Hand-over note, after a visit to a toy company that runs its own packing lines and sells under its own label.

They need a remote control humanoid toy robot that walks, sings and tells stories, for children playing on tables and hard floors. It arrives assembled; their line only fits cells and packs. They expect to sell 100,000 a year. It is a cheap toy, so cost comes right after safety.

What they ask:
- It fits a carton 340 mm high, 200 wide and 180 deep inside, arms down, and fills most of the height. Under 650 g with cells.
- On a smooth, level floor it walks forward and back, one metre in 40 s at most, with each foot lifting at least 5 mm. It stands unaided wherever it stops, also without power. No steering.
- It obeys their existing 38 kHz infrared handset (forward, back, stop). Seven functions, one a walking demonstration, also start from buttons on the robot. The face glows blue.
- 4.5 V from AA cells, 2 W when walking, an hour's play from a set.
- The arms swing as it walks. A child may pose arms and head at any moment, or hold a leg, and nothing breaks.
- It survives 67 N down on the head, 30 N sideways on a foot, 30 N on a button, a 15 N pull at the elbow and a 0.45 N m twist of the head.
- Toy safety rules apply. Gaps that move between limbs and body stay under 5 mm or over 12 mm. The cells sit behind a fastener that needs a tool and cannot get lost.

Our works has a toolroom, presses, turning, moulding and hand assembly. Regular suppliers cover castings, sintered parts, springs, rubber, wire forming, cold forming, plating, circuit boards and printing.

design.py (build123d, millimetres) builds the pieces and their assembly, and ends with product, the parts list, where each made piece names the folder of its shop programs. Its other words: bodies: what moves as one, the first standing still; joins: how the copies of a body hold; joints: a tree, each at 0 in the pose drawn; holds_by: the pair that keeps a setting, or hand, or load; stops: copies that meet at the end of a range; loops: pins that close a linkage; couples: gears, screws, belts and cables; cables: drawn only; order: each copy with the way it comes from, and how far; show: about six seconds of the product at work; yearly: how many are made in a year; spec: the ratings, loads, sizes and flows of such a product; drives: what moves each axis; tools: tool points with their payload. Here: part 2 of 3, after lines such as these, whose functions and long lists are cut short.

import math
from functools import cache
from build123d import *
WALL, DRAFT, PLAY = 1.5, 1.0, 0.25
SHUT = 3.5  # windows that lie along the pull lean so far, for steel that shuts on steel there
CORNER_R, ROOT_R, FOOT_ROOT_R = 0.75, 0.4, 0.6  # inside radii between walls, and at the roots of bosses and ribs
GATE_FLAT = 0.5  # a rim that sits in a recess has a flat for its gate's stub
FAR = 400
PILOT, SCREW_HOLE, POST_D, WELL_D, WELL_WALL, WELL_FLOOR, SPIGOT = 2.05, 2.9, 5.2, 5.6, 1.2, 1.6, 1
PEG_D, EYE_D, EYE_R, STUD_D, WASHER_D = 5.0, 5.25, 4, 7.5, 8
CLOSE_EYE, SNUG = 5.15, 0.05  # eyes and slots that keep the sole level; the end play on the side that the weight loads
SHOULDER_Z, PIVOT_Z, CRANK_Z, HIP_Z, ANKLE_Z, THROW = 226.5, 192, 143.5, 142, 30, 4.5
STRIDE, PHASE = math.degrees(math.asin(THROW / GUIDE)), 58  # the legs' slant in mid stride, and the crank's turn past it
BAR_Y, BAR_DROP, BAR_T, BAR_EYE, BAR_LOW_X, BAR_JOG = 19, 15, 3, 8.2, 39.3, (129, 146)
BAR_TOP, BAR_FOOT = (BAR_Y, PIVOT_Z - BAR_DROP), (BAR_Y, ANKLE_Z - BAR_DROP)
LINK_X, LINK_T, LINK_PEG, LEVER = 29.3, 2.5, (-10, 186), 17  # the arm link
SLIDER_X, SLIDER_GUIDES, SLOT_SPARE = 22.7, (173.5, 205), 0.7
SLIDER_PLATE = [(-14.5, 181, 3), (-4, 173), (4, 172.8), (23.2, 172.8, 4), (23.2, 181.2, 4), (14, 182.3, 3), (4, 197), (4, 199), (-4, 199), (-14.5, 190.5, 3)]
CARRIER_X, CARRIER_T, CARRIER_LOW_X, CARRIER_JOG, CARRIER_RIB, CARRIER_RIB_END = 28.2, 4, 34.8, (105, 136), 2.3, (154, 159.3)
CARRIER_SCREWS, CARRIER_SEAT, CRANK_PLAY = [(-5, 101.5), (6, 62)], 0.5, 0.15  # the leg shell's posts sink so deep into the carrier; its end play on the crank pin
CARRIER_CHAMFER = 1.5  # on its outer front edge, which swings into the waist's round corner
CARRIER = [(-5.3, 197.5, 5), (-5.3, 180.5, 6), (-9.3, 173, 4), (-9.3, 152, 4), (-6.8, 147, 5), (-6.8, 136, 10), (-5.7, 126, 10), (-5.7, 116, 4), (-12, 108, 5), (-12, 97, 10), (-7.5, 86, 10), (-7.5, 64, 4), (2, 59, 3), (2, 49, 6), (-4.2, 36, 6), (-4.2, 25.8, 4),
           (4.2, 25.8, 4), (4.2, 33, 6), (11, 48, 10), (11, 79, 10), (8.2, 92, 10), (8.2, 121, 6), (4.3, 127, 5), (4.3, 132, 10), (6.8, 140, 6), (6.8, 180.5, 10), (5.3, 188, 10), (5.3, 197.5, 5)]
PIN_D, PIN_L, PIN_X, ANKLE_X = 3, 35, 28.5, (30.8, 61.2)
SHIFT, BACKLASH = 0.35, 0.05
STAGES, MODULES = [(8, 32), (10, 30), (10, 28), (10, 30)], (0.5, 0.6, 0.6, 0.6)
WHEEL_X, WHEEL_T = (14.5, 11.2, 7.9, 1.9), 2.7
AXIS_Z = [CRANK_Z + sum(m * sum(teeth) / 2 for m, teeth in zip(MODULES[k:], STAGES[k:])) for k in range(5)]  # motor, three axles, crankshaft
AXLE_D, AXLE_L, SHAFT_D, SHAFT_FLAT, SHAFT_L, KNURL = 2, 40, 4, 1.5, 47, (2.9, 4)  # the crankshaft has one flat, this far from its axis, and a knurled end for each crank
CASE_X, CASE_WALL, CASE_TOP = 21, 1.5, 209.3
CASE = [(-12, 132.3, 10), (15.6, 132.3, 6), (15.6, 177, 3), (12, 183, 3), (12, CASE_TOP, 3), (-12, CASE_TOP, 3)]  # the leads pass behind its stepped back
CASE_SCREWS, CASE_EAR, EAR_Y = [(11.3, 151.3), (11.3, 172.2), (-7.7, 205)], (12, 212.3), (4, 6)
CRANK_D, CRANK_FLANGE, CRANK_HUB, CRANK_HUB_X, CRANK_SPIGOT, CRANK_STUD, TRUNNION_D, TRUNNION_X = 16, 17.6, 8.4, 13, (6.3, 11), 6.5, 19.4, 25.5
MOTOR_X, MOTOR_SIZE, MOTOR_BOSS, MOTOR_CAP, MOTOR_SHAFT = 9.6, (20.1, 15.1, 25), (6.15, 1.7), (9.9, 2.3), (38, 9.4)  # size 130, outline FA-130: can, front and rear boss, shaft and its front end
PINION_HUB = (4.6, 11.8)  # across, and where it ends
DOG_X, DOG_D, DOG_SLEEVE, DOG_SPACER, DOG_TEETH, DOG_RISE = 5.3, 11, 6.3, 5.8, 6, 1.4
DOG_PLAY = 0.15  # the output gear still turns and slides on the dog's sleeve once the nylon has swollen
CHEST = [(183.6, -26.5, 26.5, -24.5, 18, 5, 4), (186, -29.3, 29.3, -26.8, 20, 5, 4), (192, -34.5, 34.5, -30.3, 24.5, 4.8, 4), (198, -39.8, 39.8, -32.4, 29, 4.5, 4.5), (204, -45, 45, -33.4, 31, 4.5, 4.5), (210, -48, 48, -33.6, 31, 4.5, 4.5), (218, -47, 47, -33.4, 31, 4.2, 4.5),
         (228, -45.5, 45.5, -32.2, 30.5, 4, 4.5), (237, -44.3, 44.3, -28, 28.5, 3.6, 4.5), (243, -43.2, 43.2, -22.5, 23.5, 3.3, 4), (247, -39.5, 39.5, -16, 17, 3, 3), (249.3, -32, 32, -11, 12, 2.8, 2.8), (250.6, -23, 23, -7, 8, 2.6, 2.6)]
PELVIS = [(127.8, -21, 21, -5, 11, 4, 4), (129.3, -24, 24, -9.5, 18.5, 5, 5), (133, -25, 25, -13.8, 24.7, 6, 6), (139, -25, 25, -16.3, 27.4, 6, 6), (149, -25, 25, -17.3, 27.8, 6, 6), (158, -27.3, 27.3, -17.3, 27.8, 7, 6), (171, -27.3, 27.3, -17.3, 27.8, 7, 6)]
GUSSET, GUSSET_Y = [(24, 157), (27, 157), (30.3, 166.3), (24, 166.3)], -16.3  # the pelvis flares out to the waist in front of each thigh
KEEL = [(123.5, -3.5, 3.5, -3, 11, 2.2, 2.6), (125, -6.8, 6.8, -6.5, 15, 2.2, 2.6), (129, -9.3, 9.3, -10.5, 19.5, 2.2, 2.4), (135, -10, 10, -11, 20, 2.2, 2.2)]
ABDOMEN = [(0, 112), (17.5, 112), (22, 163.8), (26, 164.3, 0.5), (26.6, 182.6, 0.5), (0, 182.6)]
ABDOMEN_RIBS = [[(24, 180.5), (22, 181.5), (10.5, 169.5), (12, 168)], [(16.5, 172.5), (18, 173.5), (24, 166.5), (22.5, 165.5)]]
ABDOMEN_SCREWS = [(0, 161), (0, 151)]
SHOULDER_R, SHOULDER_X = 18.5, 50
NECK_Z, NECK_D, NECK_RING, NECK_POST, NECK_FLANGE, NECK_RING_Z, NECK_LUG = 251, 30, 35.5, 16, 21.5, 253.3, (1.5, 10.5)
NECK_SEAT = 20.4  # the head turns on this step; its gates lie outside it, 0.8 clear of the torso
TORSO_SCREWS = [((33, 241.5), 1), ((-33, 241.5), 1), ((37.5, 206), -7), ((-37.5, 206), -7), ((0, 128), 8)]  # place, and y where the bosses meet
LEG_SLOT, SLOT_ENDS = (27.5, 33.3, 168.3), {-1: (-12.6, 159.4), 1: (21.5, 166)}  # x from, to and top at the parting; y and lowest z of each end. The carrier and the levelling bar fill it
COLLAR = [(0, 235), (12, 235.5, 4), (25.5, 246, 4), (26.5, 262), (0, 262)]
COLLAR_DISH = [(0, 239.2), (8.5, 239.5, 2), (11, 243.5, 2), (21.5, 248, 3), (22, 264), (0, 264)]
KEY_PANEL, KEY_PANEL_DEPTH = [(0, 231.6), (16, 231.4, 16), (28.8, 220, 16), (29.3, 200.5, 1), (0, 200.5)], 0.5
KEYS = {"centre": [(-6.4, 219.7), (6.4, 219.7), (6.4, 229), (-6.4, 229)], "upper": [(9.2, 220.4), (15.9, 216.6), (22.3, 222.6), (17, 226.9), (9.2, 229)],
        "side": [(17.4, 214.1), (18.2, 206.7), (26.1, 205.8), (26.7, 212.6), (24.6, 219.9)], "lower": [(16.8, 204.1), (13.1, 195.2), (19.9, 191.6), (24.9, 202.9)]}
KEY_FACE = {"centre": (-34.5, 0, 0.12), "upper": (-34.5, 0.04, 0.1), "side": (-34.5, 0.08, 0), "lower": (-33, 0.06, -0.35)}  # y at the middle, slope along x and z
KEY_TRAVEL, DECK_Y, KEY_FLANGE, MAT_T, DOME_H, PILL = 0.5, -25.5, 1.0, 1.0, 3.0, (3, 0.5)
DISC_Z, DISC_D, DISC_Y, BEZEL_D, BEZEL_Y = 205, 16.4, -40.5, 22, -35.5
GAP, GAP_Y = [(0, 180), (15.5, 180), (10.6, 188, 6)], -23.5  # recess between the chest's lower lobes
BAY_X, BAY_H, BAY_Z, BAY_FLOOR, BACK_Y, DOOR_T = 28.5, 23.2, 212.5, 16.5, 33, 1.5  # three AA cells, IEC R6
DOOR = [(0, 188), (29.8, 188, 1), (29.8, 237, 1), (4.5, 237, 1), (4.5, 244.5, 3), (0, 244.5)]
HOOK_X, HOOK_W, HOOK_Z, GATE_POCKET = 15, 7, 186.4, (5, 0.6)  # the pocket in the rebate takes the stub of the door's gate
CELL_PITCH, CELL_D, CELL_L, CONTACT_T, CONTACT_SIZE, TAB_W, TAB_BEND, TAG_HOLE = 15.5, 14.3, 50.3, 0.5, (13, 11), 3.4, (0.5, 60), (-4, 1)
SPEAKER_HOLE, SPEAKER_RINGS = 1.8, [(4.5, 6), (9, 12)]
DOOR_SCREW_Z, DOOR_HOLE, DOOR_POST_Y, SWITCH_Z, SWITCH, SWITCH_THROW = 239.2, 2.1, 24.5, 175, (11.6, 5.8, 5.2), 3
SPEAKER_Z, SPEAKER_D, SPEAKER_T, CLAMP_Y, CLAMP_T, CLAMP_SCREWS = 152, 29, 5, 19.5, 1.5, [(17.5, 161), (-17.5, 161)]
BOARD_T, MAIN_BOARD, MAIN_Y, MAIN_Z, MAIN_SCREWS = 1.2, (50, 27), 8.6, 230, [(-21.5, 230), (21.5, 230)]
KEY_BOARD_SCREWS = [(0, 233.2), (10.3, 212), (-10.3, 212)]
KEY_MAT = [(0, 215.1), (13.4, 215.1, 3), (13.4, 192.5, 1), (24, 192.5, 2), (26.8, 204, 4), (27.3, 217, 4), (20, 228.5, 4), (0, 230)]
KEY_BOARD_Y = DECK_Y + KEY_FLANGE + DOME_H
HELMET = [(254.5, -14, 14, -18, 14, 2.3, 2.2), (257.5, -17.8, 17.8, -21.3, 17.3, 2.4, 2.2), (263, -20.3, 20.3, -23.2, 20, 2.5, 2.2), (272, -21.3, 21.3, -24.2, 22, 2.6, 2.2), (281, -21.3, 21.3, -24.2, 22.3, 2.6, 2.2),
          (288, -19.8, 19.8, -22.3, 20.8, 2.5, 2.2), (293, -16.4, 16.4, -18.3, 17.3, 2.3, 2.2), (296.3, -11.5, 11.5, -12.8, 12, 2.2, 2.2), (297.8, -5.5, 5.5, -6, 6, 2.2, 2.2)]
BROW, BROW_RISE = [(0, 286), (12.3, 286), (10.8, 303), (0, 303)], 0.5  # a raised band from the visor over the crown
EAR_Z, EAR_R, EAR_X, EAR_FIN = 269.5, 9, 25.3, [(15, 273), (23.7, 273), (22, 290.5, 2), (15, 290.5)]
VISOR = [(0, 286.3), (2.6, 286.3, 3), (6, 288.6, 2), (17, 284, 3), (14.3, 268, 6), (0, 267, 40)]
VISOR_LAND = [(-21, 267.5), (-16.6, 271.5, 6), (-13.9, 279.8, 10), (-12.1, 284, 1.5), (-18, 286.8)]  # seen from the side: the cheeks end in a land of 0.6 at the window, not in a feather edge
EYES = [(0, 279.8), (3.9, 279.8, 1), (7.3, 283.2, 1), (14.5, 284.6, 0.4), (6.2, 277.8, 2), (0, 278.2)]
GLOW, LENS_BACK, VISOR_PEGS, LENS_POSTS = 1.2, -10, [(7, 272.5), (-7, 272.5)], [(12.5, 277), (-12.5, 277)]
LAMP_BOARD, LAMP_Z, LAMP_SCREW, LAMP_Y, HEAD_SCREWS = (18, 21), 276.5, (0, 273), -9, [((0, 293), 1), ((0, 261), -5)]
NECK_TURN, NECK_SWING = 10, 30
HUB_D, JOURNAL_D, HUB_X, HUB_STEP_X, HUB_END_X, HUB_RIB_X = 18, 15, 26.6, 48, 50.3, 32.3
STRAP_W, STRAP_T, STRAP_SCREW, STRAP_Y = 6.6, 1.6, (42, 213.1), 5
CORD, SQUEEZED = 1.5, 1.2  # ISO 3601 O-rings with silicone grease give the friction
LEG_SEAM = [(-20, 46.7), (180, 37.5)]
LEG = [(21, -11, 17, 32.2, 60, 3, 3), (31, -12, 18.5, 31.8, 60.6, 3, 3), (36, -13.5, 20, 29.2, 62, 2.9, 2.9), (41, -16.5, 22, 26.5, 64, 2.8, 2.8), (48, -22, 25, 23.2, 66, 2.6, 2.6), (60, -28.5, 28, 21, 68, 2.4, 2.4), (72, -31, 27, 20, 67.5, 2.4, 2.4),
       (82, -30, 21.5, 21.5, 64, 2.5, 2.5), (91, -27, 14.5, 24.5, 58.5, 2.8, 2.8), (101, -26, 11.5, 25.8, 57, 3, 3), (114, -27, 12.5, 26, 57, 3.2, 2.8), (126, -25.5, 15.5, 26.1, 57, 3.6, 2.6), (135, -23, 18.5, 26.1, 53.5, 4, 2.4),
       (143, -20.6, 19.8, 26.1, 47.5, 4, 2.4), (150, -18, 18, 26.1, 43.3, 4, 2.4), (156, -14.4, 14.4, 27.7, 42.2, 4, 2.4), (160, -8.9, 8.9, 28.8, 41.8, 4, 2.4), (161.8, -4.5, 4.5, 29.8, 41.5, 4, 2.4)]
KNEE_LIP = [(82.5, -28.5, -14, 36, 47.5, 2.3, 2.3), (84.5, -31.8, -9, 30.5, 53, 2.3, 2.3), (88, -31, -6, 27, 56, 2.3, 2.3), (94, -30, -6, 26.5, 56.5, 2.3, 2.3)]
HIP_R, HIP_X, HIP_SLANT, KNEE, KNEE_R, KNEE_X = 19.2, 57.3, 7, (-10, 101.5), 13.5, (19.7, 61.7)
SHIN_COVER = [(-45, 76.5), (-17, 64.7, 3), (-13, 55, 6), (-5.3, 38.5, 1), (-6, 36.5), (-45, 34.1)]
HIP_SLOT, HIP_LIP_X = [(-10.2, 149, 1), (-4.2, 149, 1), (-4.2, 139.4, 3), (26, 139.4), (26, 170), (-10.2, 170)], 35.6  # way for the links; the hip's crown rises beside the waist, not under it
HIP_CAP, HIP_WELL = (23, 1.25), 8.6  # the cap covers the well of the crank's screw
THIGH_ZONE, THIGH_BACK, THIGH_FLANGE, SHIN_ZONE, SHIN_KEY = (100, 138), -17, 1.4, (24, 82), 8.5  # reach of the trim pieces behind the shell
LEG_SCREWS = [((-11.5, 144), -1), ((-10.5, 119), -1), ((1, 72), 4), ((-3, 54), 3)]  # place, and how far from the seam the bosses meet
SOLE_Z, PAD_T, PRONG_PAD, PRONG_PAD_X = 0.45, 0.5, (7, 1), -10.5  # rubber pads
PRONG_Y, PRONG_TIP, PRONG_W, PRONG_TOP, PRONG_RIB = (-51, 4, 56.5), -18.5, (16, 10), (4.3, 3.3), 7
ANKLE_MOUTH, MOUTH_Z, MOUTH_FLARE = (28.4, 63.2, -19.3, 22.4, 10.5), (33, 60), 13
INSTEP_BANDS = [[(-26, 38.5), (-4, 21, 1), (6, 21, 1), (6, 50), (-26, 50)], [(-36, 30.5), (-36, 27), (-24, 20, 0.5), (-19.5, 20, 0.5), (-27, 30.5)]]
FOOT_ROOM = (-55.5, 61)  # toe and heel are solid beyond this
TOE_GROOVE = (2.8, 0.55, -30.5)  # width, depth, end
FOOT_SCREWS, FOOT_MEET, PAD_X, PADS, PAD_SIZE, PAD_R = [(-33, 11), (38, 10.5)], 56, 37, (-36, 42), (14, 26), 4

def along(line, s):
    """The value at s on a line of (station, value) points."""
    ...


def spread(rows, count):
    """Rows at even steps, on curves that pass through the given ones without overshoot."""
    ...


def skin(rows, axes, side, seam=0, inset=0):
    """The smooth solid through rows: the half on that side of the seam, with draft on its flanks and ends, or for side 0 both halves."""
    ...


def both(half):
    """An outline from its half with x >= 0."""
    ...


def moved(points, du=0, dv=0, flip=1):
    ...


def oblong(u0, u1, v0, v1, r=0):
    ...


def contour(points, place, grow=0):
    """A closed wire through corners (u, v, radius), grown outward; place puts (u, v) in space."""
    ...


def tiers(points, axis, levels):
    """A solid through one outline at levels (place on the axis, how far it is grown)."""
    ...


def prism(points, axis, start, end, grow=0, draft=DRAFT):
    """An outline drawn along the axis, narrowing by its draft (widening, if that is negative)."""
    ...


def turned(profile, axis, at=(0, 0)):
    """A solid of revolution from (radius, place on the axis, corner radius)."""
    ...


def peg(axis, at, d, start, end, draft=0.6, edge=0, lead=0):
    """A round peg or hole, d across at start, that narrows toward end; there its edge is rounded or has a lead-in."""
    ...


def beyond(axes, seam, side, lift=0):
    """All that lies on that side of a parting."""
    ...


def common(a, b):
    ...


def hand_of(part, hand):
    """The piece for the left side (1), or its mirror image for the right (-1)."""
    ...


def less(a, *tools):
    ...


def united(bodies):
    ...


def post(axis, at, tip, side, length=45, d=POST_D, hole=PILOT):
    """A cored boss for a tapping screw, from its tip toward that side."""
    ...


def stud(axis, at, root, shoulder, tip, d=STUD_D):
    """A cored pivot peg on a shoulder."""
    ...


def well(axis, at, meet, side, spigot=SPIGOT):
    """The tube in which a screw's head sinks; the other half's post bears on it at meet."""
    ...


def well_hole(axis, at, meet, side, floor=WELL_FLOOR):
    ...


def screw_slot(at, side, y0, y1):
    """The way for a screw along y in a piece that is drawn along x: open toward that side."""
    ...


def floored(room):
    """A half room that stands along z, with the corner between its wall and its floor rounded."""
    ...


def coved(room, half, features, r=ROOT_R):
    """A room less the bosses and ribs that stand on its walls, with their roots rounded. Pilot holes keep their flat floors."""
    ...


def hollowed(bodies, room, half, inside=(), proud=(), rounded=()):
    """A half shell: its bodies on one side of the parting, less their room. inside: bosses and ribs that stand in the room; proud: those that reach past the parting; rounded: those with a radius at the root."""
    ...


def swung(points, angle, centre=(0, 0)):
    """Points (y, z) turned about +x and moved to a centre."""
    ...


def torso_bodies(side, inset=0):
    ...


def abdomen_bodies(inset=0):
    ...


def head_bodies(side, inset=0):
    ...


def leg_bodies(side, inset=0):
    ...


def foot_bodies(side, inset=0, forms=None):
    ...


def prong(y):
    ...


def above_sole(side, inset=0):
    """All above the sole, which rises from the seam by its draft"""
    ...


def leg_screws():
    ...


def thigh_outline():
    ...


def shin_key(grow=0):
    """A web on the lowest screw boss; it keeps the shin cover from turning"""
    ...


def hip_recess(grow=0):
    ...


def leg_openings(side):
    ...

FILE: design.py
@cache
def make_leg(side, hand=1):
    if hand < 0:
        return hand_of(make_leg(side), hand)
    half, ankle_x = beyond("zyx", LEG_SEAM, side), ANKLE_X[side > 0]
    inside, proud = [peg("x", (0, ANKLE_Z), 6.4, ankle_x - 7 if side > 0 else CARRIER_LOW_X - 0.1, ankle_x + side * 5, -0.6)], []
    if side < 0:
        inside += [post("x", at, CARRIER_LOW_X + CARRIER_SEAT, side, 20) for at in CARRIER_SCREWS] + [shin_key()]
        bosses = [well("x", at, meet, side) for at, meet in leg_screws()]
    else:
        inside.append(hip_recess(1.3))
        proud.append(peg("x", (0, CRANK_Z), HIP_WELL + 2 * WELL_WALL, CARRIER_LOW_X + CARRIER_T + SNUG, HIP_X, -0.6))  # it bears on the carrier's ribs, so the shell stiffens the carrier
        bosses = [post("x", at, meet, side) for at, meet in leg_screws()]
    proud += [boss for boss, (_, off) in zip(bosses, LEG_SCREWS) if off * side < 0]
    with BuildPart() as leg:
        add(hollowed([*leg_bodies(side), skin(KNEE_LIP, "zyx", side, LEG_SEAM)], united(leg_bodies(side, WALL)), half, inside + [b for b in bosses if b not in proud], proud))
        inward, outward = leg_openings(side)
        add([*inward, *outward, peg("x", (0, ANKLE_Z), PIN_D + 0.15, ankle_x - side * 8, ankle_x + side * 5, 0)], mode=Mode.SUBTRACT)
        if side < 0:
            add([well_hole("x", at, meet, side) for at, meet in leg_screws()], mode=Mode.SUBTRACT)
        else:
            lip = turned([(HIP_R - 1.4, HIP_LIP_X), (HIP_R - 0.35, HIP_LIP_X), (HIP_R - 0.25, 44), (HIP_R - 1.5, 44)], "x", (0, HIP_Z))
            add(common(lip, prism(HIP_SLOT, "x", 45, 30, -0.25)))  # it roofs the inner half's slot
    return leg.part


def leg_surface(low, high, inset):
    """Both halves of the leg between two heights."""
    return skin([r for r in spread(LEG, 60) if low < r[0] < high], "zyx", 0, LEG_SEAM, inset)


def trim_fork(boss, x, front):
    """A fin behind a trim piece, whose fork rests on one of the leg's screw bosses"""
    (y, z), r = boss, WELL_D / 2 + WELL_WALL + 0.12
    with BuildPart() as fork:
        add(prism(oblong(x - 0.9, x + 0.9, z - r - 1.8, z + r + 1.8), "y", front, y - 0.6, draft=0.6))
        add(peg("x", boss, 2 * r, x - 2, x + 2, 0), mode=Mode.SUBTRACT)
    return fork.part


@cache
def make_thigh_panel(hand=1):
    if hand < 0:
        return hand_of(make_thigh_panel(), hand)
    at, meet = leg_screws()[1]
    with BuildPart() as panel:
        add(common(leg_surface(*THIGH_ZONE, 0.2), prism(thigh_outline(), "y", THIGH_BACK, -40, 0.1)))
        add(common(leg_surface(*THIGH_ZONE, WALL + 0.65), prism(thigh_outline(), "y", THIGH_BACK, -40, THIGH_FLANGE, -SHUT)))  # flange
        add(less(leg_surface(*THIGH_ZONE, WALL + 1.8), fork := trim_fork(at, meet - 2, -30)), mode=Mode.SUBTRACT)
        add(common(fork, prism(oblong(0, FAR, *THIGH_ZONE), "y", THIGH_BACK, 0, draft=0)))
    return panel.part


def shin_outline():
    return prism(SHIN_COVER, "x", 0, 90, draft=0)


@cache
def make_shin_cover(hand=1):
    if hand < 0:
        return hand_of(make_shin_cover(), hand)
    at, meet = leg_screws()[3]
    with BuildPart() as cover:
        for side in (-1, 1):
            add(common(skin(LEG, "zyx", side, LEG_SEAM, WALL + 0.15), common(shin_outline(), beyond("zyx", LEG_SEAM, side))))
        add(less(leg_surface(*SHIN_ZONE, WALL + 1.9), fork := less(trim_fork(at, meet - 4.4, -32), shin_key(0.12))), mode=Mode.SUBTRACT)
        add(less(fork, shin_outline()))
    return cover.part


def foot_openings(side):
    """The ankle's mouth. Its front and rear edges lean from the seam"""
    (inner, outer, front, rear, r), seam = ANKLE_MOUTH, along(LEG_SEAM, MOUTH_Z[0])
    corner = lambda x, y: (x, y - math.copysign(math.tan(math.radians(SHUT)), y) * side * (x - seam), r)
    section = lambda x: [corner(x, front), corner(outer, front), corner(outer, rear), corner(x, rear)]
    mouth = Solid.make_loft([contour(section(inner - flare), lambda x, y: Vector(x, y, z)) for z, flare in zip(MOUTH_Z, (0, MOUTH_FLARE))], ruled=True)
    return [mouth], []


def toe_groove_zone():
    seam, (width, _, end) = along(LEG_SEAM, 0), TOE_GROOVE
    return prism([(seam - 6, -2), (seam + width, -2), (seam + width - 1, 30), (seam - 6, 30)], "y", end, -70, draft=0)


def foot_room(side, inset):
    return common(united(foot_bodies(side, inset)), above_sole(side, inset))


def rounded_foot_room(side):
    """The corner between the wall and the sole has a radius"""
    seam, rooms = along(LEG_SEAM, ANKLE_Z), []
    reach = common(above_sole(side, WALL), prism(oblong(*FOOT_ROOM, -5, 70), "x", seam - side * 4, seam + side * 45))
    for body in foot_bodies(side, WALL):
        with BuildPart() as room:
            add(common(body, reach))
            fillet(room.faces().sort_by(Axis.Z)[0].edges().filter_by(lambda edge: edge.bounding_box().size.X > 1).sort_by(SortBy.LENGTH)[-1], CORNER_R)
        rooms.append(room.part)
    return united(rooms)


@cache
def make_foot(side, hand=1):
    if hand < 0:
        return hand_of(make_foot(side), hand)
    seam, ankle_x = along(LEG_SEAM, ANKLE_Z), ANKLE_X[side > 0]
    half = common(beyond("zyx", LEG_SEAM, side), above_sole(side))
    bands = [common(foot_bodies(side, -0.8, (0,))[0], prism(band, "x", seam - side * 3, seam + side * 35, draft=0.7)) for band in INSTEP_BANDS]
    bodies, bosses, wells, ribs = [*foot_bodies(side), *bands], [post("x", (0, ANKLE_Z), ankle_x, side, 20, 6.2, PIN_D - 0.6)], [], []
    if side < 0:
        bodies += map(prong, PRONG_Y)
        wells = [well("x", at, FOOT_MEET, side) for at in FOOT_SCREWS]
        bosses += [*wells, stud("x", BAR_FOOT, 20, BAR_LOW_X - PLAY, BAR_LOW_X + BAR_T + PLAY)]
        ribs = [prism(oblong(y - 0.7, y + 0.7, -1, PRONG_RIB), "x", seam - 1, 20, draft=-0.55) for y in PRONG_Y]  # behind the prongs' roots
    else:
        bosses += [post("x", at, FOOT_MEET, side) for at in FOOT_SCREWS]
    with BuildPart() as foot:
        add(hollowed(bodies, coved(rounded_foot_room(side), half, bosses, FOOT_ROOT_R), half, rounded=ribs))
        add([less(tube, half) for tube in wells])
        r, end = PIN_D / 2 + 0.03, PIN_X + PIN_L / 2 + side * (PIN_L / 2 + 0.15)
        seat = turned([(0, ankle_x), (r + 0.3, ankle_x), (r, ankle_x + side * 0.3), (r, end), (0, end)], "x", (0, ANKLE_Z))  # for the ankle pin; its floor keeps the pin from wandering
        cuts = [well_hole("x", at, FOOT_MEET, side) for at in FOOT_SCREWS] if side < 0 else [less(toe_groove_zone(), foot_bodies(side, TOE_GROOVE[1], (1,))[0])]
        add([*foot_openings(side)[0], seat, *cuts], mode=Mode.SUBTRACT)
    return foot.part


def make_sole_pad():
    with BuildPart() as pad:
        with BuildSketch():
            RectangleRounded(*PAD_SIZE, PAD_R)
        extrude(amount=PAD_T)
    return pad.part


def make_prong_pad():
    with BuildPart() as pad:
        with BuildSketch():
            Circle(PRONG_PAD[0] / 2)
        extrude(amount=PRONG_PAD[1])
    return pad.part


# Torso


def keys():
    """Each key's name, hand and outline."""
    return [(name, hand, [(hand * x, z, 1) for x, z in KEYS[name]]) for name in KEYS for hand in ((1,) if name == "centre" else (1, -1))]


def key_centre(outline):
    return sum(p[0] for p in outline) / len(outline), sum(p[1] for p in outline) / len(outline)


def leg_slot(side, hand):
    """The way for the leg's links. Its outer and lower edges lean"""
    (inner, outer, top), (end, low) = LEG_SLOT, SLOT_ENDS[side]
    draft, lean = (side * math.tan(math.radians(angle)) for angle in (0.6, SHUT))
    section = lambda y: moved(oblong(inner + draft * y, outer - lean * y, low - lean * (end - y), top - draft * y), flip=hand)
    return Solid.make_loft([contour(section(y), lambda x, z: Vector(x, y, z)) for y in (-side * 3, end)], ruled=True)


def slot_ledge(hand):
    """It carries the inner edge of the back's leg slot down to the parting"""
    (inner, *_), (end, low) = LEG_SLOT, SLOT_ENDS[1]
    under = [(y, low + 0.1 - (end - y) * math.tan(math.radians(SHUT))) for y in (-2, end + 1)]
    return prism([*under, (end + 1, low + 0.6), (-2, low + 0.6)], "x", hand * (inner - 3.5), hand * (inner + 1), draft=0)


def torso_bores():
    """The ways for the neck's leads, the shoulder hubs and the trunnions, which lie across the pull."""
    shoulders = [peg("x", (0, SHOULDER_Z), JOURNAL_D + 0.3, hand * (HUB_STEP_X - 1), hand * (SHOULDER_X + 2), 0) for hand in (1, -1)]
    trunnions = [peg("x", (0, CRANK_Z), TRUNNION_D + 0.2, hand * 22, hand * 28, 0) for hand in (1, -1)]
    return [peg("z", (0, 0), NECK_POST - 2 * WALL, NECK_Z - 4, 260, 0), *shoulders, *trunnions]


def key_window(outline):
    return prism(outline, "y", DECK_Y + 0.5, -40, PLAY + 0.01)


def disc_window(end=-40):
    return peg("y", (0, DISC_Z), DISC_D + 0.4, DECK_Y + 0.5, end, DRAFT)


def hook_windows():
    """They free the lip behind which the door's hooks catch"""
    return [prism(oblong(x - HOOK_W / 2, x + HOOK_W / 2, HOOK_Z - 0.1, BAY_Z - BAY_H - 0.3), "y", BACK_Y - DOOR_T + 0.1, 13, 0.3, -SHUT) for x in (HOOK_X, -HOOK_X)]


def torso_openings(side):
    """What opens toward the parting: the bores and the leg slots, with the key and disc windows in front and the hooks' windows behind."""
    windows = [*(key_window(outline) for _, _, outline in keys()), disc_window()] if side < 0 else hook_windows()
    return [*torso_bores(), leg_slot(side, 1), leg_slot(side, -1), *windows]


def neck_post():
    """The tube round which the head is closed; its flange bears on the friction ring"""
    r, seat, flange, under = NECK_POST / 2, NECK_SEAT / 2, NECK_FLANGE / 2, NECK_RING_Z + SQUEEZED / 2
    return turned([(0, NECK_Z - 1), (seat, NECK_Z - 1), (seat, NECK_Z), (r, NECK_Z + 0.12), (r, under - 0.04), (flange, under + 0.1), (flange, under + 1.5), (0, under + 2.1)], "z")


def hub_ribs(side):
    """Inner bearings of the shoulder hubs; in front they also keep the arm links on their pegs"""
    x, z = HUB_RIB_X, SHOULDER_Z
    ribs = [prism(moved(oblong(x, x + 1.1, z - 15, z + 13), flip=hand), "y", side * 0.1, side * 45, draft=-0.55) for hand in (1, -1)]
    return [less(rib, peg("x", (0, z), HUB_D + 0.2, -40, 40, 0)) for rib in ribs]


def bezel(inset=0):
    return turned([(0, -20), (BEZEL_D / 2 + 0.4 - inset, -20), (BEZEL_D / 2 - inset, BEZEL_Y + 3), (DISC_D / 2 + 1.3, BEZEL_Y), (0, BEZEL_Y)], "y", (0, DISC_Z))


def gap_outline(top):
    return both([*GAP, (9.6, top), (0, top)])


def lobe_gap(grow=0):
    return less(prism(gap_outline(DISC_Z - 4), "y", GAP_Y + grow, -40, grow, -3 * DRAFT), bezel(grow), peg("y", (0, DISC_Z), DISC_D + 1, -20, -41, 0))


def torso_room(side):
    chest, ribcage, waist, pelvis, keel, shoulders, *rest = torso_bodies(side, WALL)
    with BuildPart() as drums:
        add(shoulders)
        fillet(drums.edges().sort_by(Axis.X).filter_by(lambda edge: edge.bounding_box().size.Y > 5), CORNER_R)
    room = united([chest, floored(ribcage), floored(waist), pelvis, keel, drums.part, *rest])
    return coved(room, beyond("zxy", 0, side), battery_bay(WALL)[:1]) if side > 0 else room


def torso_shell(side, inside, rounded, trim=()):
    wells = [(post if side < 0 else well)("y", at, meet, side) for at, meet in TORSO_SCREWS]
    proud = [boss for boss, (_, meet) in zip(wells, TORSO_SCREWS) if meet * side < 0]
    raised = skin(CHEST, "zxy", side, 0, -0.8)
    collar = common(raised, less(prism(both(COLLAR), "y", -side * 2, side * 40), prism(both(COLLAR_DISH), "y", -side * 3, side * 41, draft=-DRAFT)))
    bodies = [*torso_bodies(side), collar, neck_post(), *trim]
    return hollowed(bodies, torso_room(side), beyond("zxy", 0, side), inside, proud, [*rounded, *hub_ribs(side), *(b for b in wells if b not in proud)])


@cache
def make_torso_front():
    *frames, left_lower, right_lower = [prism(outline, "y", DECK_Y, -36, 1.85, -DRAFT) for _, _, outline in keys()]
    tube = peg("y", (0, DISC_Z), BEZEL_D + 0.7, DECK_Y, -37, -DRAFT)
    recess = less(prism(gap_outline(DISC_Z - 5), "y", GAP_Y + WALL, -36, WALL, -3 * DRAFT), peg("y", (0, DISC_Z), DISC_D + 2.6, -20, -37))
    posts = [post("y", at, KEY_BOARD_Y, -1, 16) for at in KEY_BOARD_SCREWS]
    with BuildPart() as front:
        add(torso_shell(-1, [united([left_lower, right_lower, recess, *posts])], [tube, *frames], [prism(moved(GUSSET, flip=hand), "y", 2, GUSSET_Y) for hand in (1, -1)]))
        add(less(prism(both(KEY_PANEL), "y", -26, -38, draft=-DRAFT), skin(CHEST, "zxy", -1, 0, KEY_PANEL_DEPTH)), mode=Mode.SUBTRACT)  # sunk panel round the keys
        add(common(bezel(), beyond("zxy", DECK_Y - 1, -1)))
        add([lobe_gap(), *torso_openings(-1), *(peg("y", at, SCREW_HOLE, -14, -19, 0) for at in ABDOMEN_SCREWS)], mode=Mode.SUBTRACT)
    return front.part


def cell_z(k):
    return BAY_Z + (1 - k) * CELL_PITCH


def battery_bay(grow=0):
    """The cells' pocket and the door's rebate, with the pocket for its gate."""
    (wide, deep), edge = GATE_POCKET, DOOR[1][0]
    with BuildPart() as pocket:
        add(prism(oblong(-BAY_X, BAY_X, BAY_Z - BAY_H, BAY_Z + BAY_H), "y", BAY_FLOOR - grow, BACK_Y + 3, grow, -0.6))
        floor, walls, _ = pocket.edges().group_by(Axis.Y)
        fillet(walls + floor.filter_by(Axis.X), CORNER_R + grow)  # the contacts stand in the floor's other two corners
    gate = prism(oblong(BAY_X - 1, edge + deep, BAY_Z - wide / 2, BAY_Z + wide / 2, 0.5), "y", BACK_Y - DOOR_T - deep / 2 - grow, BACK_Y + 1, grow, -DRAFT)
    return [pocket.part, prism(both(DOOR), "y", BACK_Y - DOOR_T - grow, BACK_Y + 2, grow, 0), gate]


def speaker_holes():
    return [(0, SPEAKER_Z)] + [(r * math.cos(2 * math.pi * k / n), SPEAKER_Z + r * math.sin(2 * math.pi * k / n)) for r, n in SPEAKER_RINGS for k in range(n)]


@cache
def make_torso_back():
    """With the battery bay, the speaker's ring and the switch's pocket"""
    w, h, deep = SWITCH
    r, seat = SPEAKER_D / 2 + 0.15, CLAMP_Y + SPEAKER_T
    frame = united([*battery_bay(WALL)[1:], peg("y", (0, DOOR_SCREW_Z), POST_D, DOOR_POST_Y, BACK_Y, -0.6)])
    posts = [post("y", at, MAIN_Y, 1, 7.2) for at in MAIN_SCREWS] + [post("y", (x, CASE_EAR[1]), EAR_Y[1], 1, 10) for x in (CASE_EAR[0], -CASE_EAR[0])]
    posts += [post("y", at, CLAMP_Y, 1, 12) for at in CLAMP_SCREWS] + [post("y", (hand * STRAP_SCREW[0], STRAP_SCREW[1]), STRAP_Y, 1, 25) for hand in (1, -1)]
    ring = turned([(r + 0.05, seat - 2.5), (r + 1.1, seat - 2.5), (r + 1.2, 31), (r - 1.3, 31), (r - 1.2, seat), (r, seat)], "y", (0, SPEAKER_Z))
    pocket = less(prism(oblong(-w / 2, w / 2, SWITCH_Z - h / 2, SWITCH_Z + h / 2), "y", CLAMP_Y + 2.3, 31, 1.2, -0.6), prism(oblong(-w / 2, w / 2, SWITCH_Z - h / 2, SWITCH_Z + h / 2), "y", 20, CLAMP_Y + deep, 0.15, 0))
    lug, reach = NECK_LUG
    stop = prism(oblong(-lug, lug, NECK_Z - 1.2, NECK_RING_Z - 0.9), "y", 6.5, reach, draft=0)
    dividers = [prism(oblong(-20, 20, z - 0.55, z + 0.55), "y", BAY_FLOOR - 0.5, BAY_FLOOR + 5, draft=0.6) for z in (BAY_Z + CELL_PITCH / 2, BAY_Z - CELL_PITCH / 2)]
    bay = less(united([*battery_bay(), peg("y", (0, DOOR_SCREW_Z), PILOT, BACK_Y, DOOR_POST_Y - 0.5), *contact_slits()]), *dividers)
    holes = [well_hole("y", at, meet, 1) for at, meet in TORSO_SCREWS] + [peg("y", at, SPEAKER_HOLE, seat + 0.5, 31, 0) for at in speaker_holes()]
    with BuildPart() as back:
        add(torso_shell(1, [frame, ring, pocket], posts, [stop, slot_ledge(1), slot_ledge(-1)]))
        add([bay, *torso_openings(1), switch_slot(), *holes], mode=Mode.SUBTRACT)
    return back.part


def switch_slot():
    return prism(oblong(-SWITCH_THROW / 2 - 2, SWITCH_THROW / 2 + 2, SWITCH_Z - 2, SWITCH_Z + 2), "y", CLAMP_Y + SWITCH[2] - 1, 32, draft=DRAFT)


def contact_slits():
    return [prism(moved(oblong(BAY_X - CONTACT_T - 0.1, BAY_X, cell_z(k) - TAB_W / 2, cell_z(k) + TAB_W / 2), flip=hand), "y", BAY_FLOOR - WALL - 0.5, BAY_FLOOR + 0.5, draft=0) for k in range(3) for hand in (1, -1)]


def abdomen_outline():
    return less(prism(both(ABDOMEN), "y", -2, -40, -0.3, -DRAFT), *(prism(moved(oblong(23, 30, 160, 170), flip=hand), "y", 0, GUSSET_Y - 0.4) for hand in (1, -1)))


def abdomen_tongue():
    return less(prism(gap_outline(DISC_Z - 7), "y", GAP_Y - 0.2, GAP_Y - 1.6, -0.5, 0), peg("y", (0, DISC_Z), BEZEL_D + 1.3, -20, -30, 0))

@cache
def make_abdomen_cover():
    ribs = [prism(moved(rib, flip=hand), "y", -17, -21.6, draft=3) for rib in ABDOMEN_RIBS for hand in (1, -1)]
    root = prism(gap_outline(DISC_Z - 7), "y", -19, GAP_Y - 0.9)
    posts = [post("y", at, PELVIS[-1][3] - 0.05, -1, 12) for at in ABDOMEN_SCREWS]
    with BuildPart() as cover:
        add(common(united([*abdomen_bodies(), *ribs, root]), abdomen_outline()))
        add(abdomen_tongue())
        add(coved(united([*abdomen_bodies(1.3), skin(KEEL, "zxy", -1, 0, -0.2)]), beyond("zxy", 0, -1), posts), mode=Mode.SUBTRACT)
    return cover.part


def key_outline(name, hand):
    return next(o for n, h, o in keys() if (n, h) == (name, hand))


def key_body(name, hand, inset=0):
    (x, z), (y, along_x, along_z) = key_centre(key_outline(name, hand)), KEY_FACE[name]
    with BuildPart() as body:
        add(prism(key_outline(name, hand), "y", DECK_Y + KEY_FLANGE * bool(inset), -40, -inset))
        split(bisect_by=Plane((x, y + 1.25 * inset, z), z_dir=(hand * along_x, -1, along_z)), keep=Keep.BOTTOM)
    return body.part


def make_key(name, hand=1):
    outline = key_outline(name, hand)
    stem = peg("y", key_centre(outline), 2.2, DECK_Y + KEY_FLANGE, -41, -0.6)  # it presses the mat
    with BuildPart() as key:
        add(key_body(name, hand))
        fillet(key.faces().sort_by(Axis.Y)[0].edges(), 0.6)
        add(prism(outline, "y", DECK_Y, DECK_Y + KEY_FLANGE, 0.9, 0))
        add(less(key_body(name, hand, 1.1), stem), mode=Mode.SUBTRACT)
    return key.part


def make_chest_disc():
    """Opal PC, which passes infrared. The receiver stands in its dome, ahead of the bezel, with its black lens right behind the hole."""
    r, foot = DISC_D / 2, KEY_BOARD_Y - 0.05
    with BuildPart() as cap:
        with BuildSketch(Plane.XY):
            with BuildLine():
                Polyline((r - 0.3, BEZEL_Y - 1), (r - 0.1, DECK_Y), (r + 1, DECK_Y), (r + 1, DECK_Y + KEY_FLANGE), (r + 0.1, DECK_Y + KEY_FLANGE), (r, foot), (r - 1.3, foot), (r - 1.7, BEZEL_Y - 1), (r - 3, DISC_Y + 1.8),
                         (1.5, DISC_Y + 1.5), (1.5, DISC_Y), (5.1, DISC_Y + 0.2), (5.2, DISC_Y + 0.7), (6, DISC_Y + 0.9), (6.1, DISC_Y + 0.5))
                RadiusArc((6.1, DISC_Y + 0.5), (r - 0.3, BEZEL_Y - 1), -5)
            make_face()
        revolve(axis=Axis.Y)
    return cap.part


def make_key_mat():
    """A dome under each key carries a carbon pill"""
    y, top = KEY_BOARD_Y, DECK_Y + KEY_FLANGE - 0.04
    with BuildPart() as mat:
        add(prism(both(KEY_MAT), "y", y, y - MAT_T, draft=0))
        for _, _, outline in keys():
            add(turned([(0, y), (3.9, y), (3.9, y - MAT_T), (2.2, y - 2.3), (2, top), (0, top)], "y", key_centre(outline)))
            add(turned([(0, y), (3.2, y), (3.1, y - 0.8), (1.9, y - 1.75), (1.6, y - 1.75), (1.5, y - KEY_TRAVEL - PILL[1]), (0, y - KEY_TRAVEL - PILL[1])], "y", key_centre(outline)), mode=Mode.SUBTRACT)
    return mat.part


def make_battery_door():
    """Two hooks and a captive screw hold it"""
    inner = BACK_Y - DOOR_T
    with BuildPart() as door:
        add(prism(both(DOOR), "y", inner, BACK_Y, -PLAY, 0))
        for x in (HOOK_X, -HOOK_X):
            add(prism([(inner + 0.5, DOOR[0][1] + 1.4), (inner - 1.4, DOOR[0][1] + 1.4), (inner - 1.4, HOOK_Z + 0.4), (inner - 0.5, HOOK_Z), (inner - 0.2, HOOK_Z + 0.6), (inner - 0.2, DOOR[0][1] + 0.3), (inner + 0.5, DOOR[0][1] + 0.3)], "x", x - HOOK_W / 2, x + HOOK_W / 2, draft=0))
        with Locations(Plane.XZ.offset(-BACK_Y) * Pos(0, DOOR_SCREW_Z)):
            Cylinder(DOOR_HOLE / 2, 4 * DOOR_T, mode=Mode.SUBTRACT)
    return door.part


def make_speaker_clamp():
    """It holds the speaker in its ring and the switch in its pocket"""
    (x, z), _ = CLAMP_SCREWS
    with BuildPart() as clamp:
        with BuildSketch(Plane.XZ):
            add(Face(contour(both([(0, SPEAKER_Z - 6), (6, SPEAKER_Z - 6, 3), (x + 3.5, z - 3, 3), (x + 3.5, z + 3.5, 3), (7.5, z + 7, 3), (7.5, SWITCH_Z + 4, 2), (0, SWITCH_Z + 4)]), Vector)))
            with Locations(CLAMP_SCREWS):
                Circle(SCREW_HOLE / 2, mode=Mode.SUBTRACT)
            with Locations((0, SWITCH_Z)):
                Rectangle(9.5, 3, mode=Mode.SUBTRACT)
            with Locations((0, SPEAKER_Z + 11.5)):
                SlotOverall(12, 4, mode=Mode.SUBTRACT)
        extrude(amount=CLAMP_T, dir=(0, -1, 0))
    return clamp.part


def contact_outline(cells):
    """In the flat: x from the bay's floor outward, y along the row of cells. A single contact has a solder tag."""
    (high, wide), half = CONTACT_SIZE, (cells - 1) * CELL_PITCH / 2
    tab, w, points = (-5.6 if cells == 1 else -4.2), TAB_W / 2 - 0.1, []
    for y in (half, -half)[:cells]:
        points += [(0, y + w), (tab, y + w, 0.8), (tab, y - w, 0.8), (0, y - w)]
    return [(high, half + wide / 2, 2), (0, half + wide / 2, 0.5), *points, (0, -half - wide / 2, 0.5), (high, -half - wide / 2, 2)]


def contact_blank(cells):
    with BuildPart() as blank:
        with BuildSketch():
            add(Face(contour(contact_outline(cells), Vector)))
            if cells == 1:
                with Locations((TAG_HOLE[0], 0)):
                    Circle(TAG_HOLE[1] / 2, mode=Mode.SUBTRACT)
        extrude(amount=CONTACT_T, dir=(0, 0, 1))
    return blank.part


def make_contact(cells):
    """Its tabs pass through the bay's floor and are bent over behind it"""
    (radius, angle), blank, line = TAB_BEND, contact_blank(cells), -WALL + 0.15
    hinge, allowance = Axis((line, 0, CONTACT_T + radius), (0, 1, 0)), math.radians(angle) * (radius + CONTACT_T / 2)
    tips = common(blank, beyond("yzx", line - allowance, -1)).solids()
    with BuildPart() as contact:
        add(common(blank, beyond("yzx", line, 1)))
        revolve(contact.faces().sort_by(Axis.X)[:cells], hinge, angle)
        add([tip.translate((allowance, 0, 0)).rotate(hinge, angle) for tip in tips])
    return contact.part


def make_spring(outer, wire, length):
    with BuildPart() as spring:
        with BuildSketch():
            Circle(outer / 2)
            Circle(outer / 2 - wire, mode=Mode.SUBTRACT)
        extrude(amount=length)
    return spring.part


# Head


def head_openings(side):
    tools = [peg("z", (0, 0), NECK_POST + 0.4, NECK_Z - 2, NECK_RING_Z, 0)]
    if side < 0:
        return [*tools, prism(both(VISOR), "y", LENS_BACK + 0.3, -30, GLOW + 0.4)]
    half = swung([(NECK_LUG[0], NECK_LUG[1])], -NECK_SWING)[0][0] + 0.03
    return [*tools, prism(oblong(-half, half, NECK_Z - 2, NECK_RING_Z), "y", 2, NECK_LUG[1] + 0.6, draft=0)]  # its flanks stop the neck


@cache
def make_head(side):
    fins = [tiers(moved(EAR_FIN, flip=hand), "y", [(-side * 2, 0.1), (side * 2.4, 0), (side * 3.6, -0.9)]) for hand in (1, -1)]
    bosses = [(post if side < 0 else well)("y", at, meet, side) for at, meet in HEAD_SCREWS]
    proud = [boss for boss, (_, meet) in zip(bosses, HEAD_SCREWS) if meet * side < 0]
    inside = [boss for boss in bosses if boss not in proud] + [post("y", at, 0.05, side, 25, 4.6) for at in LENS_POSTS if side > 0]
    brow = common(skin(HELMET, "zxy", side, 0, -BROW_RISE), prism(both(BROW), "y", -side, side * 30))
    with BuildPart() as head:
        add(hollowed([*head_bodies(side), brow, *fins], united(head_bodies(side, WALL)), beyond("zxy", 0, side), inside, proud))
        if side > 0:
            add([*head_openings(side), *(well_hole("y", at, meet, side) for at, meet in HEAD_SCREWS)], mode=Mode.SUBTRACT)
        else:
            add([*head_openings(side), *(prism(VISOR_LAND, "x", hand * 10, hand * EAR_X, draft=0) for hand in (1, -1))], mode=Mode.SUBTRACT)
    return head.part


@cache
def face_layer(inset):
    return skin(HELMET, "zxy", -1, 0, inset)


def lens_outline():
    return prism(both(VISOR), "y", LENS_BACK, -30, GLOW + 1, -SHUT)


def make_face_lens():
    """It glows round the visor and through the eyes; the head's back presses its flange against the face."""
    rim = less(prism(both(VISOR), "y", LENS_BACK, -30, GLOW + 0.25), prism(both(VISOR), "y", LENS_BACK + 1, -31, -0.1, -DRAFT))
    eyes = prism(both(EYES), "y", -14, -26, 0.12)
    inside = [post("y", at, 0, -1, 26, 4.6) for at in LENS_POSTS] + [post("y", LAMP_SCREW, LAMP_Y, -1, 16)] + [peg("y", at, 4.8, -18.5, -26, -0.6) for at in VISOR_PEGS]
    with BuildPart() as lens:
        add(common(face_layer(WALL + 0.2), lens_outline()))
        add(common(face_layer(0.15), united([rim, eyes])))
        add(less(common(face_layer(WALL + 1.5), prism(both(VISOR), "y", LENS_BACK + 1, -30, GLOW)), *inside), mode=Mode.SUBTRACT)
        add([common(boss, beyond("zxy", LENS_BACK, 1)) for boss in inside[:3]])
        add([peg("y", at, 2.6, -18, -25, 0) for at in VISOR_PEGS], mode=Mode.SUBTRACT)
    return lens.part


def visor_outline():
    return less(prism(both(VISOR), "y", LENS_BACK, -30, -0.25, -DRAFT), prism(both(EYES), "y", -14, -26, 0.25))


def make_visor():
    with BuildPart() as visor:
        add(common(face_layer(0), visor_outline()))
        add([face_layer(WALL), beyond("xyz", VISOR[-1][1] + GATE_FLAT, -1)], mode=Mode.SUBTRACT)
        add([peg("y", at, 2.5, -23, -19.5, 0, lead=0.3) for at in VISOR_PEGS])  # cemented into the lens
    return visor.part


# Gearbox and linkage


def gear_outline(module, teeth, shift, first):
    """Involute teeth of 20 degrees; the first tooth points at that angle."""
    pitch, angle = module * teeth / 2, math.radians(20)
    base, tip, root = pitch * math.cos(angle), pitch + module * (1 + shift), pitch - module * (1.25 - shift)
    involute = lambda a: math.tan(a) - a
    half = lambda r: (module * (math.pi / 2 + 2 * shift * math.tan(angle)) - BACKLASH) / (2 * pitch) + involute(angle) - involute(math.acos(min(base / r, 1)))
    tip = next(r for r in (tip - 0.01 * k for k in range(50)) if 2 * r * half(r) > 0.25 * module)
    low, edges = max(base, root + 0.05), []
    for k in range(teeth):
        at = lambda r, off: Vector(r, 0).rotate(Axis.Z, first + 360 * k / teeth + math.degrees(off))
        for way in (-1, 1):
            edges += [Edge.make_line(at(root, way * half(low)), at(low, way * half(low))), Edge.make_three_point_arc(*(at(r, way * half(r)) for r in (low, (low + tip) / 2, tip)))]
        edges += [Edge.make_line(at(tip, -half(tip)), at(tip, half(tip))), Edge.make_line(at(root, half(low)), at(root, 2 * math.pi / teeth - half(low)))]
    return Face(Wire(edges))


def pinion_outline(stage):
    return gear_outline(MODULES[stage], STAGES[stage][0], SHIFT, -90)


def wheel_outline(stage):
    return gear_outline(MODULES[stage], STAGES[stage][1], -SHIFT, 90 + 180 / STAGES[stage][1] - PHASE * (stage == 3))


def make_pinion():
    with BuildPart() as pinion:
        with BuildSketch(Plane.YZ.offset(WHEEL_X[0] - 0.3)):
            add(pinion_outline(0))
        extrude(amount=WHEEL_T + 0.3, dir=(1, 0, 0))
        add(peg("x", (0, 0), PINION_HUB[0], WHEEL_X[0] - 0.3, PINION_HUB[1], 0))
        add(peg("x", (0, 0), AXLE_D - 0.06, 0, CASE_X, 0), mode=Mode.SUBTRACT)
    return pinion.part


def make_cluster(k):
    """The wheel of stage k with the pinion of the next stage."""
    end, bore = WHEEL_X[k + 1] - 0.05, AXLE_D / 2 + 0.05
    with BuildPart() as gear:
        with BuildSketch(Plane.YZ.offset(WHEEL_X[k])):
            add(wheel_outline(k))
        extrude(amount=WHEEL_T, dir=(1, 0, 0))
        with BuildSketch(Plane.YZ.offset(end)):
            add(pinion_outline(k + 1))
        extrude(amount=WHEEL_X[k] - end, dir=(1, 0, 0))
        add([peg("x", (0, 0), 7.9, WHEEL_X[k], WHEEL_X[k] - 0.45, 0), peg("x", (0, 0), 4.1, end, 0.3, 0.65)])  # thrust collar and spacer
        add(turned([(0, 0), (bore + (end + 1) / 95, 0), (bore, end + 1), (bore, CASE_X), (0, CASE_X)], "x"), mode=Mode.SUBTRACT)
    return gear.part


def dog_ridges(grow=0, longer=0):
    """The clutch's radial ridges, with flanks of 45 degrees."""
    ridge = prism([(-DOG_RISE - 0.4 - grow, DOG_X + 0.2), (-0.2 - grow, DOG_X - DOG_RISE), (0.2 + grow, DOG_X - DOG_RISE), (DOG_RISE + 0.4 + grow, DOG_X + 0.2)], "x", 2, DOG_D / 2 - 0.3 + longer, draft=0)
    turn = Plane((0, 0, 0), x_dir=(0, 1, 0), z_dir=(1, 0, 0))
    return [Rot(360 * k / DOG_TEETH, 0, 0) * turn.location * ridge for k in range(DOG_TEETH)]


def make_output_gear():
    with BuildPart() as gear:
        with BuildSketch(Plane.YZ.offset(WHEEL_X[3])):
            add(wheel_outline(3))
            Circle((DOG_SLEEVE + DOG_PLAY) / 2, mode=Mode.SUBTRACT)
        extrude(amount=WHEEL_T, dir=(1, 0, 0))
        add(dog_ridges(0.02, PLAY), mode=Mode.SUBTRACT)  # the notches run past the ridges' ends, so only the flanks bear
    return gear.part


def keyed(start, end, grow=0, draft=0):
    """The crankshaft's section. Its flat lies parallel to the throw, so two like cranks go on in one way only, opposed."""
    with BuildPart() as bar:
        with BuildSketch(Plane.YZ.offset(start)):
            Circle(SHAFT_D / 2 + grow)
            with Locations((0, SHAFT_FLAT + grow)):
                Rectangle(2 * SHAFT_D, SHAFT_D, align=(Align.CENTER, Align.MIN), mode=Mode.SUBTRACT)
        extrude(amount=end - start, taper=draft)
    return bar.part


def make_clutch_dog():
    with BuildPart() as dog:
        add(turned([(0, DOG_X + 2), (DOG_D / 2, DOG_X + 2), (DOG_D / 2, DOG_X), (DOG_SLEEVE / 2, DOG_X), (DOG_SLEEVE / 2, -0.5), (DOG_SLEEVE / 2 - 0.4, -1), (0, -1)], "x"))
        add(dog_ridges())
        add(peg("x", (0, 0), DOG_SPACER + 0.1, DOG_X + 2, CRANK_SPIGOT[1]))  # the left crank drives it to its place, and backs it against the spring
        add(keyed(-2, CRANK_HUB_X, -0.01), mode=Mode.SUBTRACT)
    return dog.part


def make_crankshaft():
    shoulder = SHAFT_L / 2 - KNURL[1]
    half = [(0, SHAFT_L / 2), (KNURL[0] / 2 - 0.3, SHAFT_L / 2), (KNURL[0] / 2, SHAFT_L / 2 - 0.3), (KNURL[0] / 2, shoulder), (SHAFT_D / 2, shoulder - 1)]
    with BuildPart() as shaft:
        add(turned([(r, -x) for r, x in half] + half[::-1], "x"))
        with Locations((0, 0, SHAFT_FLAT)):
            Box(SHAFT_L, SHAFT_D, SHAFT_D, align=(Align.CENTER, Align.CENTER, Align.MIN), mode=Mode.SUBTRACT)
    return shaft.part


def make_crank():
    """Its drum runs in the gearbox's side, and its flange behind that wall takes a pull on the leg. The spigot seats the clutch spring."""
    r, hub, (spigot, tip), pin = CRANK_D / 2, CRANK_HUB / 2, CRANK_SPIGOT, (-THROW, 0)
    flange, face, shoulder, end = CASE_X - CASE_WALL - 0.1, TRUNNION_X + 0.1, SHAFT_L / 2 - KNURL[1], CARRIER_X + CARRIER_T + CRANK_PLAY
    with BuildPart() as crank:
        add(turned([(0, tip), (spigot / 2 - 0.3, tip), (spigot / 2, tip + 0.3), (spigot / 2, CRANK_HUB_X), (hub - 0.12, CRANK_HUB_X), (hub, face - 2), (r - 1.7, face - 2), (r - 1.6, flange - WALL), (CRANK_FLANGE / 2, flange - WALL), (CRANK_FLANGE / 2, flange),
                    (r, flange), (r - 0.06, face - 0.4), (r - 0.3, face), (0, face)], "x"))
        add(peg("x", pin, CRANK_STUD, face - 0.5, CARRIER_X - SNUG))
        add(peg("x", pin, PEG_D, CARRIER_X - SNUG, end, 0.4, lead=0.3))
        add(peg("x", (0, 0), SHAFT_D + 0.5, tip, tip + 0.8, 25), mode=Mode.SUBTRACT)  # lead-in for the shaft
        add(keyed(tip - 1, shoulder, 0.05, 0.55), mode=Mode.SUBTRACT)  # it takes the shaft freely, and grips it over the last 3
        add(peg("x", (0, 0), KNURL[0] - 0.03, shoulder, SHAFT_L / 2), mode=Mode.SUBTRACT)  # the knurl bites here, and the shaft stops on the floor
        add(peg("x", pin, PILOT, end, face - 0.3), mode=Mode.SUBTRACT)
    return crank.part


def case_body(side, inset=0):
    return prism(CASE, "x", -side * 2 * bool(inset), side * (CASE_X - inset), 0.02 * bool(inset) - inset, 0.6)


def case_room(side):
    """The wall runs round each screw's boss, and every inside corner has a radius."""
    boss, r = POST_D / 2 if side > 0 else WELL_D / 2 + WELL_WALL, CORNER_R + PLAY
    with BuildPart() as room:
        with BuildSketch(Plane.YZ.offset(-side * 2)):
            add(Face(contour(CASE, Vector, 0.02 - CASE_WALL - r)))
            with Locations(CASE_SCREWS):
                Circle(boss + r, mode=Mode.SUBTRACT)
            offset(amount=r)
        extrude(amount=side * (CASE_X - CASE_WALL + 2), taper=0.6)
        fillet(room.faces().sort_by(Axis.X)[-(side > 0)].edges(), CORNER_R)
    return room.part


def case_lead_notch():
    return prism(oblong(-3.5, 1.5, CASE_TOP - 3, CASE_TOP + 2), "x", -2, 2, draft=0)


def motor_socket(root):
    """It centres the motor's boss, and so the pinion; below, it is open to the first gear."""
    r, wheel = MOTOR_BOSS[0] / 2 + 0.03, MODULES[0] * (STAGES[0][1] + 2) + 0.3
    tube = turned([(r + 0.3, MOTOR_X + 0.1), (r + 1.2, MOTOR_X + 0.1), (r + 1.35, root), (r - 0.11, root), (r, MOTOR_X + 0.5)], "x", (0, AXIS_Z[0]))
    return less(tube, peg("x", (0, AXIS_Z[1]), wheel, MOTOR_X - 1, root + 1))


def crank_bore(side):
    return peg("x", (0, CRANK_Z), CRANK_D + 0.17, side * (CASE_X - CASE_WALL - 1), side * (TRUNNION_X + 1), 0.55)


def make_case(side):
    """side: 1 the left half, with the gears, and -1 the right, with the motor."""
    floor, (_, flat, long), motor = side * (CASE_X - CASE_WALL), MOTOR_SIZE, AXIS_Z[0]
    root = floor + side * 0.7
    rounded = [peg("x", (0, z), 4.2, WHEEL_X[0] + WHEEL_T + PLAY if side > 0 else 0, root, -0.6) for z in AXIS_Z[1:4]]
    if side > 0:
        rounded += [prism(oblong(way * 3.7, way * 14, motor - 0.6, motor + 0.6), "x", MOTOR_X + 0.15, root, draft=-0.6) for way in (1, -1)]
    else:
        rounded += [prism(oblong(y - 0.55, y + 0.55, motor + way * (flat / 2 + 0.25), motor + way * (flat / 2 + 3)), "x", -3, root, draft=-0.55) for y in (4.6, -4.6) for way in (1, -1)]
        r, seat = MOTOR_CAP[0] / 2 + 0.05, MOTOR_X - long - 0.1  # the rear boss sits in this ring, which keeps the shaft's stub off the wall
        rounded.append(turned([(r + 0.3, seat), (r + 1.15, seat), (r + 1.2, root), (r - 0.04, root), (r, seat - 0.3)], "x", (0, motor)))
    x, z = CASE_EAR
    with BuildPart() as case:
        add(hollowed([case_body(side)], case_room(side), beyond("zyx", 0, side), [motor_socket(root)] if side > 0 else [], rounded=rounded))
        add(peg("x", (0, CRANK_Z), TRUNNION_D, side * (CASE_X - 0.5), side * TRUNNION_X))
        add([stud("x", (0, guide), side * CASE_X, side * (SLIDER_X - PLAY), side * (SLIDER_X + LINK_T + SNUG)) for guide in SLIDER_GUIDES])
        add(prism(oblong(*EAR_Y, CASE_TOP - 0.8, z + 3.6), "x", 0, side * (x + 3.5), draft=0.6))
        add(screw_slot(CASE_EAR, side, EAR_Y[0] - 1, EAR_Y[1] + 1), mode=Mode.SUBTRACT)
        add(crank_bore(side), mode=Mode.SUBTRACT)
        add([peg("x", (0, axle), AXLE_D + (0.05 if side > 0 else 0.45), side * (16 if side > 0 else -1), side * (AXLE_L / 2 + 0.05), 0 if side > 0 else 0.55) for axle in AXIS_Z[1:4]], mode=Mode.SUBTRACT)
        add([peg("x", (0, guide), PILOT - 0.1, side * (CASE_X + 1), floor - side * 0.5, 0) for guide in SLIDER_GUIDES], mode=Mode.SUBTRACT)
        add(case_lead_notch(), mode=Mode.SUBTRACT)
        if side < 0:
            add([well_hole("x", at, -SPIGOT, side) for at in CASE_SCREWS], mode=Mode.SUBTRACT)
        else:
            add([peg("x", at, POST_D, 0, -SPIGOT, lead=0.3) for at in CASE_SCREWS])
            add([turned([(0, -SPIGOT), (PILOT / 2 + 0.3, -SPIGOT), (PILOT / 2, 0.3 - SPIGOT), (PILOT / 2 - 0.2, floor), (0, floor)], "x", at) for at in CASE_SCREWS], mode=Mode.SUBTRACT)
    return case.part


def make_slider(hand=1):
    if hand < 0:
        return hand_of(make_slider(), hand)
    low, high = SLIDER_GUIDES
    travel = THROW + SLOT_SPARE
    pegs = [((0, PIVOT_Z), CARRIER_X, CARRIER_T + SNUG), (BAR_TOP, CARRIER_X, BAR_T + 0.8), (LINK_PEG, LINK_X, LINK_T + 1.3)]
    with BuildPart() as slider:
        with BuildSketch(Plane.YZ.offset(SLIDER_X)):
            with Locations((0, (low + high) / 2)):
                SlotCenterToCenter(high - low + 2 * travel, EYE_D + 4.6, rotation=90)
            add(Face(contour(SLIDER_PLATE, Vector)))
            with Locations([(0, z) for z in SLIDER_GUIDES]):
                SlotCenterToCenter(2 * travel, CLOSE_EYE, rotation=90, mode=Mode.SUBTRACT)
        extrude(amount=LINK_T, dir=(1, 0, 0))
        add([stud("x", at, SLIDER_X + LINK_T, x - PLAY, x + long) for at, x, long in pegs])
        add([peg("x", at, PILOT - 0.1, SLIDER_X - 1, SLIDER_X + LINK_T + 1, 0) for at, *_ in pegs], mode=Mode.SUBTRACT)
    return slider.part


def jogged(low_x, jog, over=0):
    """A face of the carrier or the levelling bar, over their inner one, which steps outward inside the thigh."""
    return [(0, low_x + over), (jog[0], low_x + over), (jog[1], CARRIER_X + over), (FAR / 2, CARRIER_X + over)]


def make_carrier(hand=1):
    """The leg's bone, with the eyes for the slider, the crank pin and the ankle pin in one moulding. It is a channel at the hip; 30 N sideways on the foot gives 45 MPa there and 80 at most, without the shell's help.
    With the levelling bar it walls up the gap between thigh and waist; over it the waist juts out only 2.6, and a fingertip slips off that ledge."""
    if hand < 0:
        return hand_of(make_carrier(), hand)
    top, web, (high, end) = CARRIER_LOW_X + CARRIER_T, CARRIER_X + CARRIER_T, CARRIER_RIB_END
    (y, z), _ = LEG_SCREWS[2]
    pocket = prism(CARRIER, "x", CARRIER_X, top + 1, -CARRIER_RIB, -0.6)
    front, neck = CARRIER[2][0], CARRIER[1][1]
    with BuildPart() as carrier:
        add(prism(CARRIER, "x", CARRIER_X, top, draft=0.6))
        add([beyond("zyx", jogged(CARRIER_LOW_X, CARRIER_JOG), -1), beyond("zyx", [(0, top + 1), (high - 0.8, top + 1), (end, web), (FAR / 2, web)], 1)], mode=Mode.SUBTRACT)
        add(common(pocket, beyond("zyx", jogged(CARRIER_LOW_X, CARRIER_JOG, CARRIER_T), 1)), mode=Mode.SUBTRACT)
        add(prism(oblong(front - 4 * CARRIER_CHAMFER, front + CARRIER_CHAMFER, end + 1, neck), "x", web, web - CARRIER_CHAMFER - 0.2, draft=45), mode=Mode.SUBTRACT)  # it clears the waist
        add([peg("x", (0, eye), d, CARRIER_X - 1, top + 1, 0) for eye, d in ((PIVOT_Z, CLOSE_EYE), (CRANK_Z, CLOSE_EYE), (ANKLE_Z, PIN_D + 0.1))], mode=Mode.SUBTRACT)
        add(peg("x", (y, z), WELL_D + 2 * WELL_WALL + 0.8, CARRIER_X, top + 1, -0.6), mode=Mode.SUBTRACT)  # one of the leg's screw wells passes here
        add([well_hole("x", at, CARRIER_LOW_X + CARRIER_SEAT, 1) for at in CARRIER_SCREWS], mode=Mode.SUBTRACT)
    return carrier.part
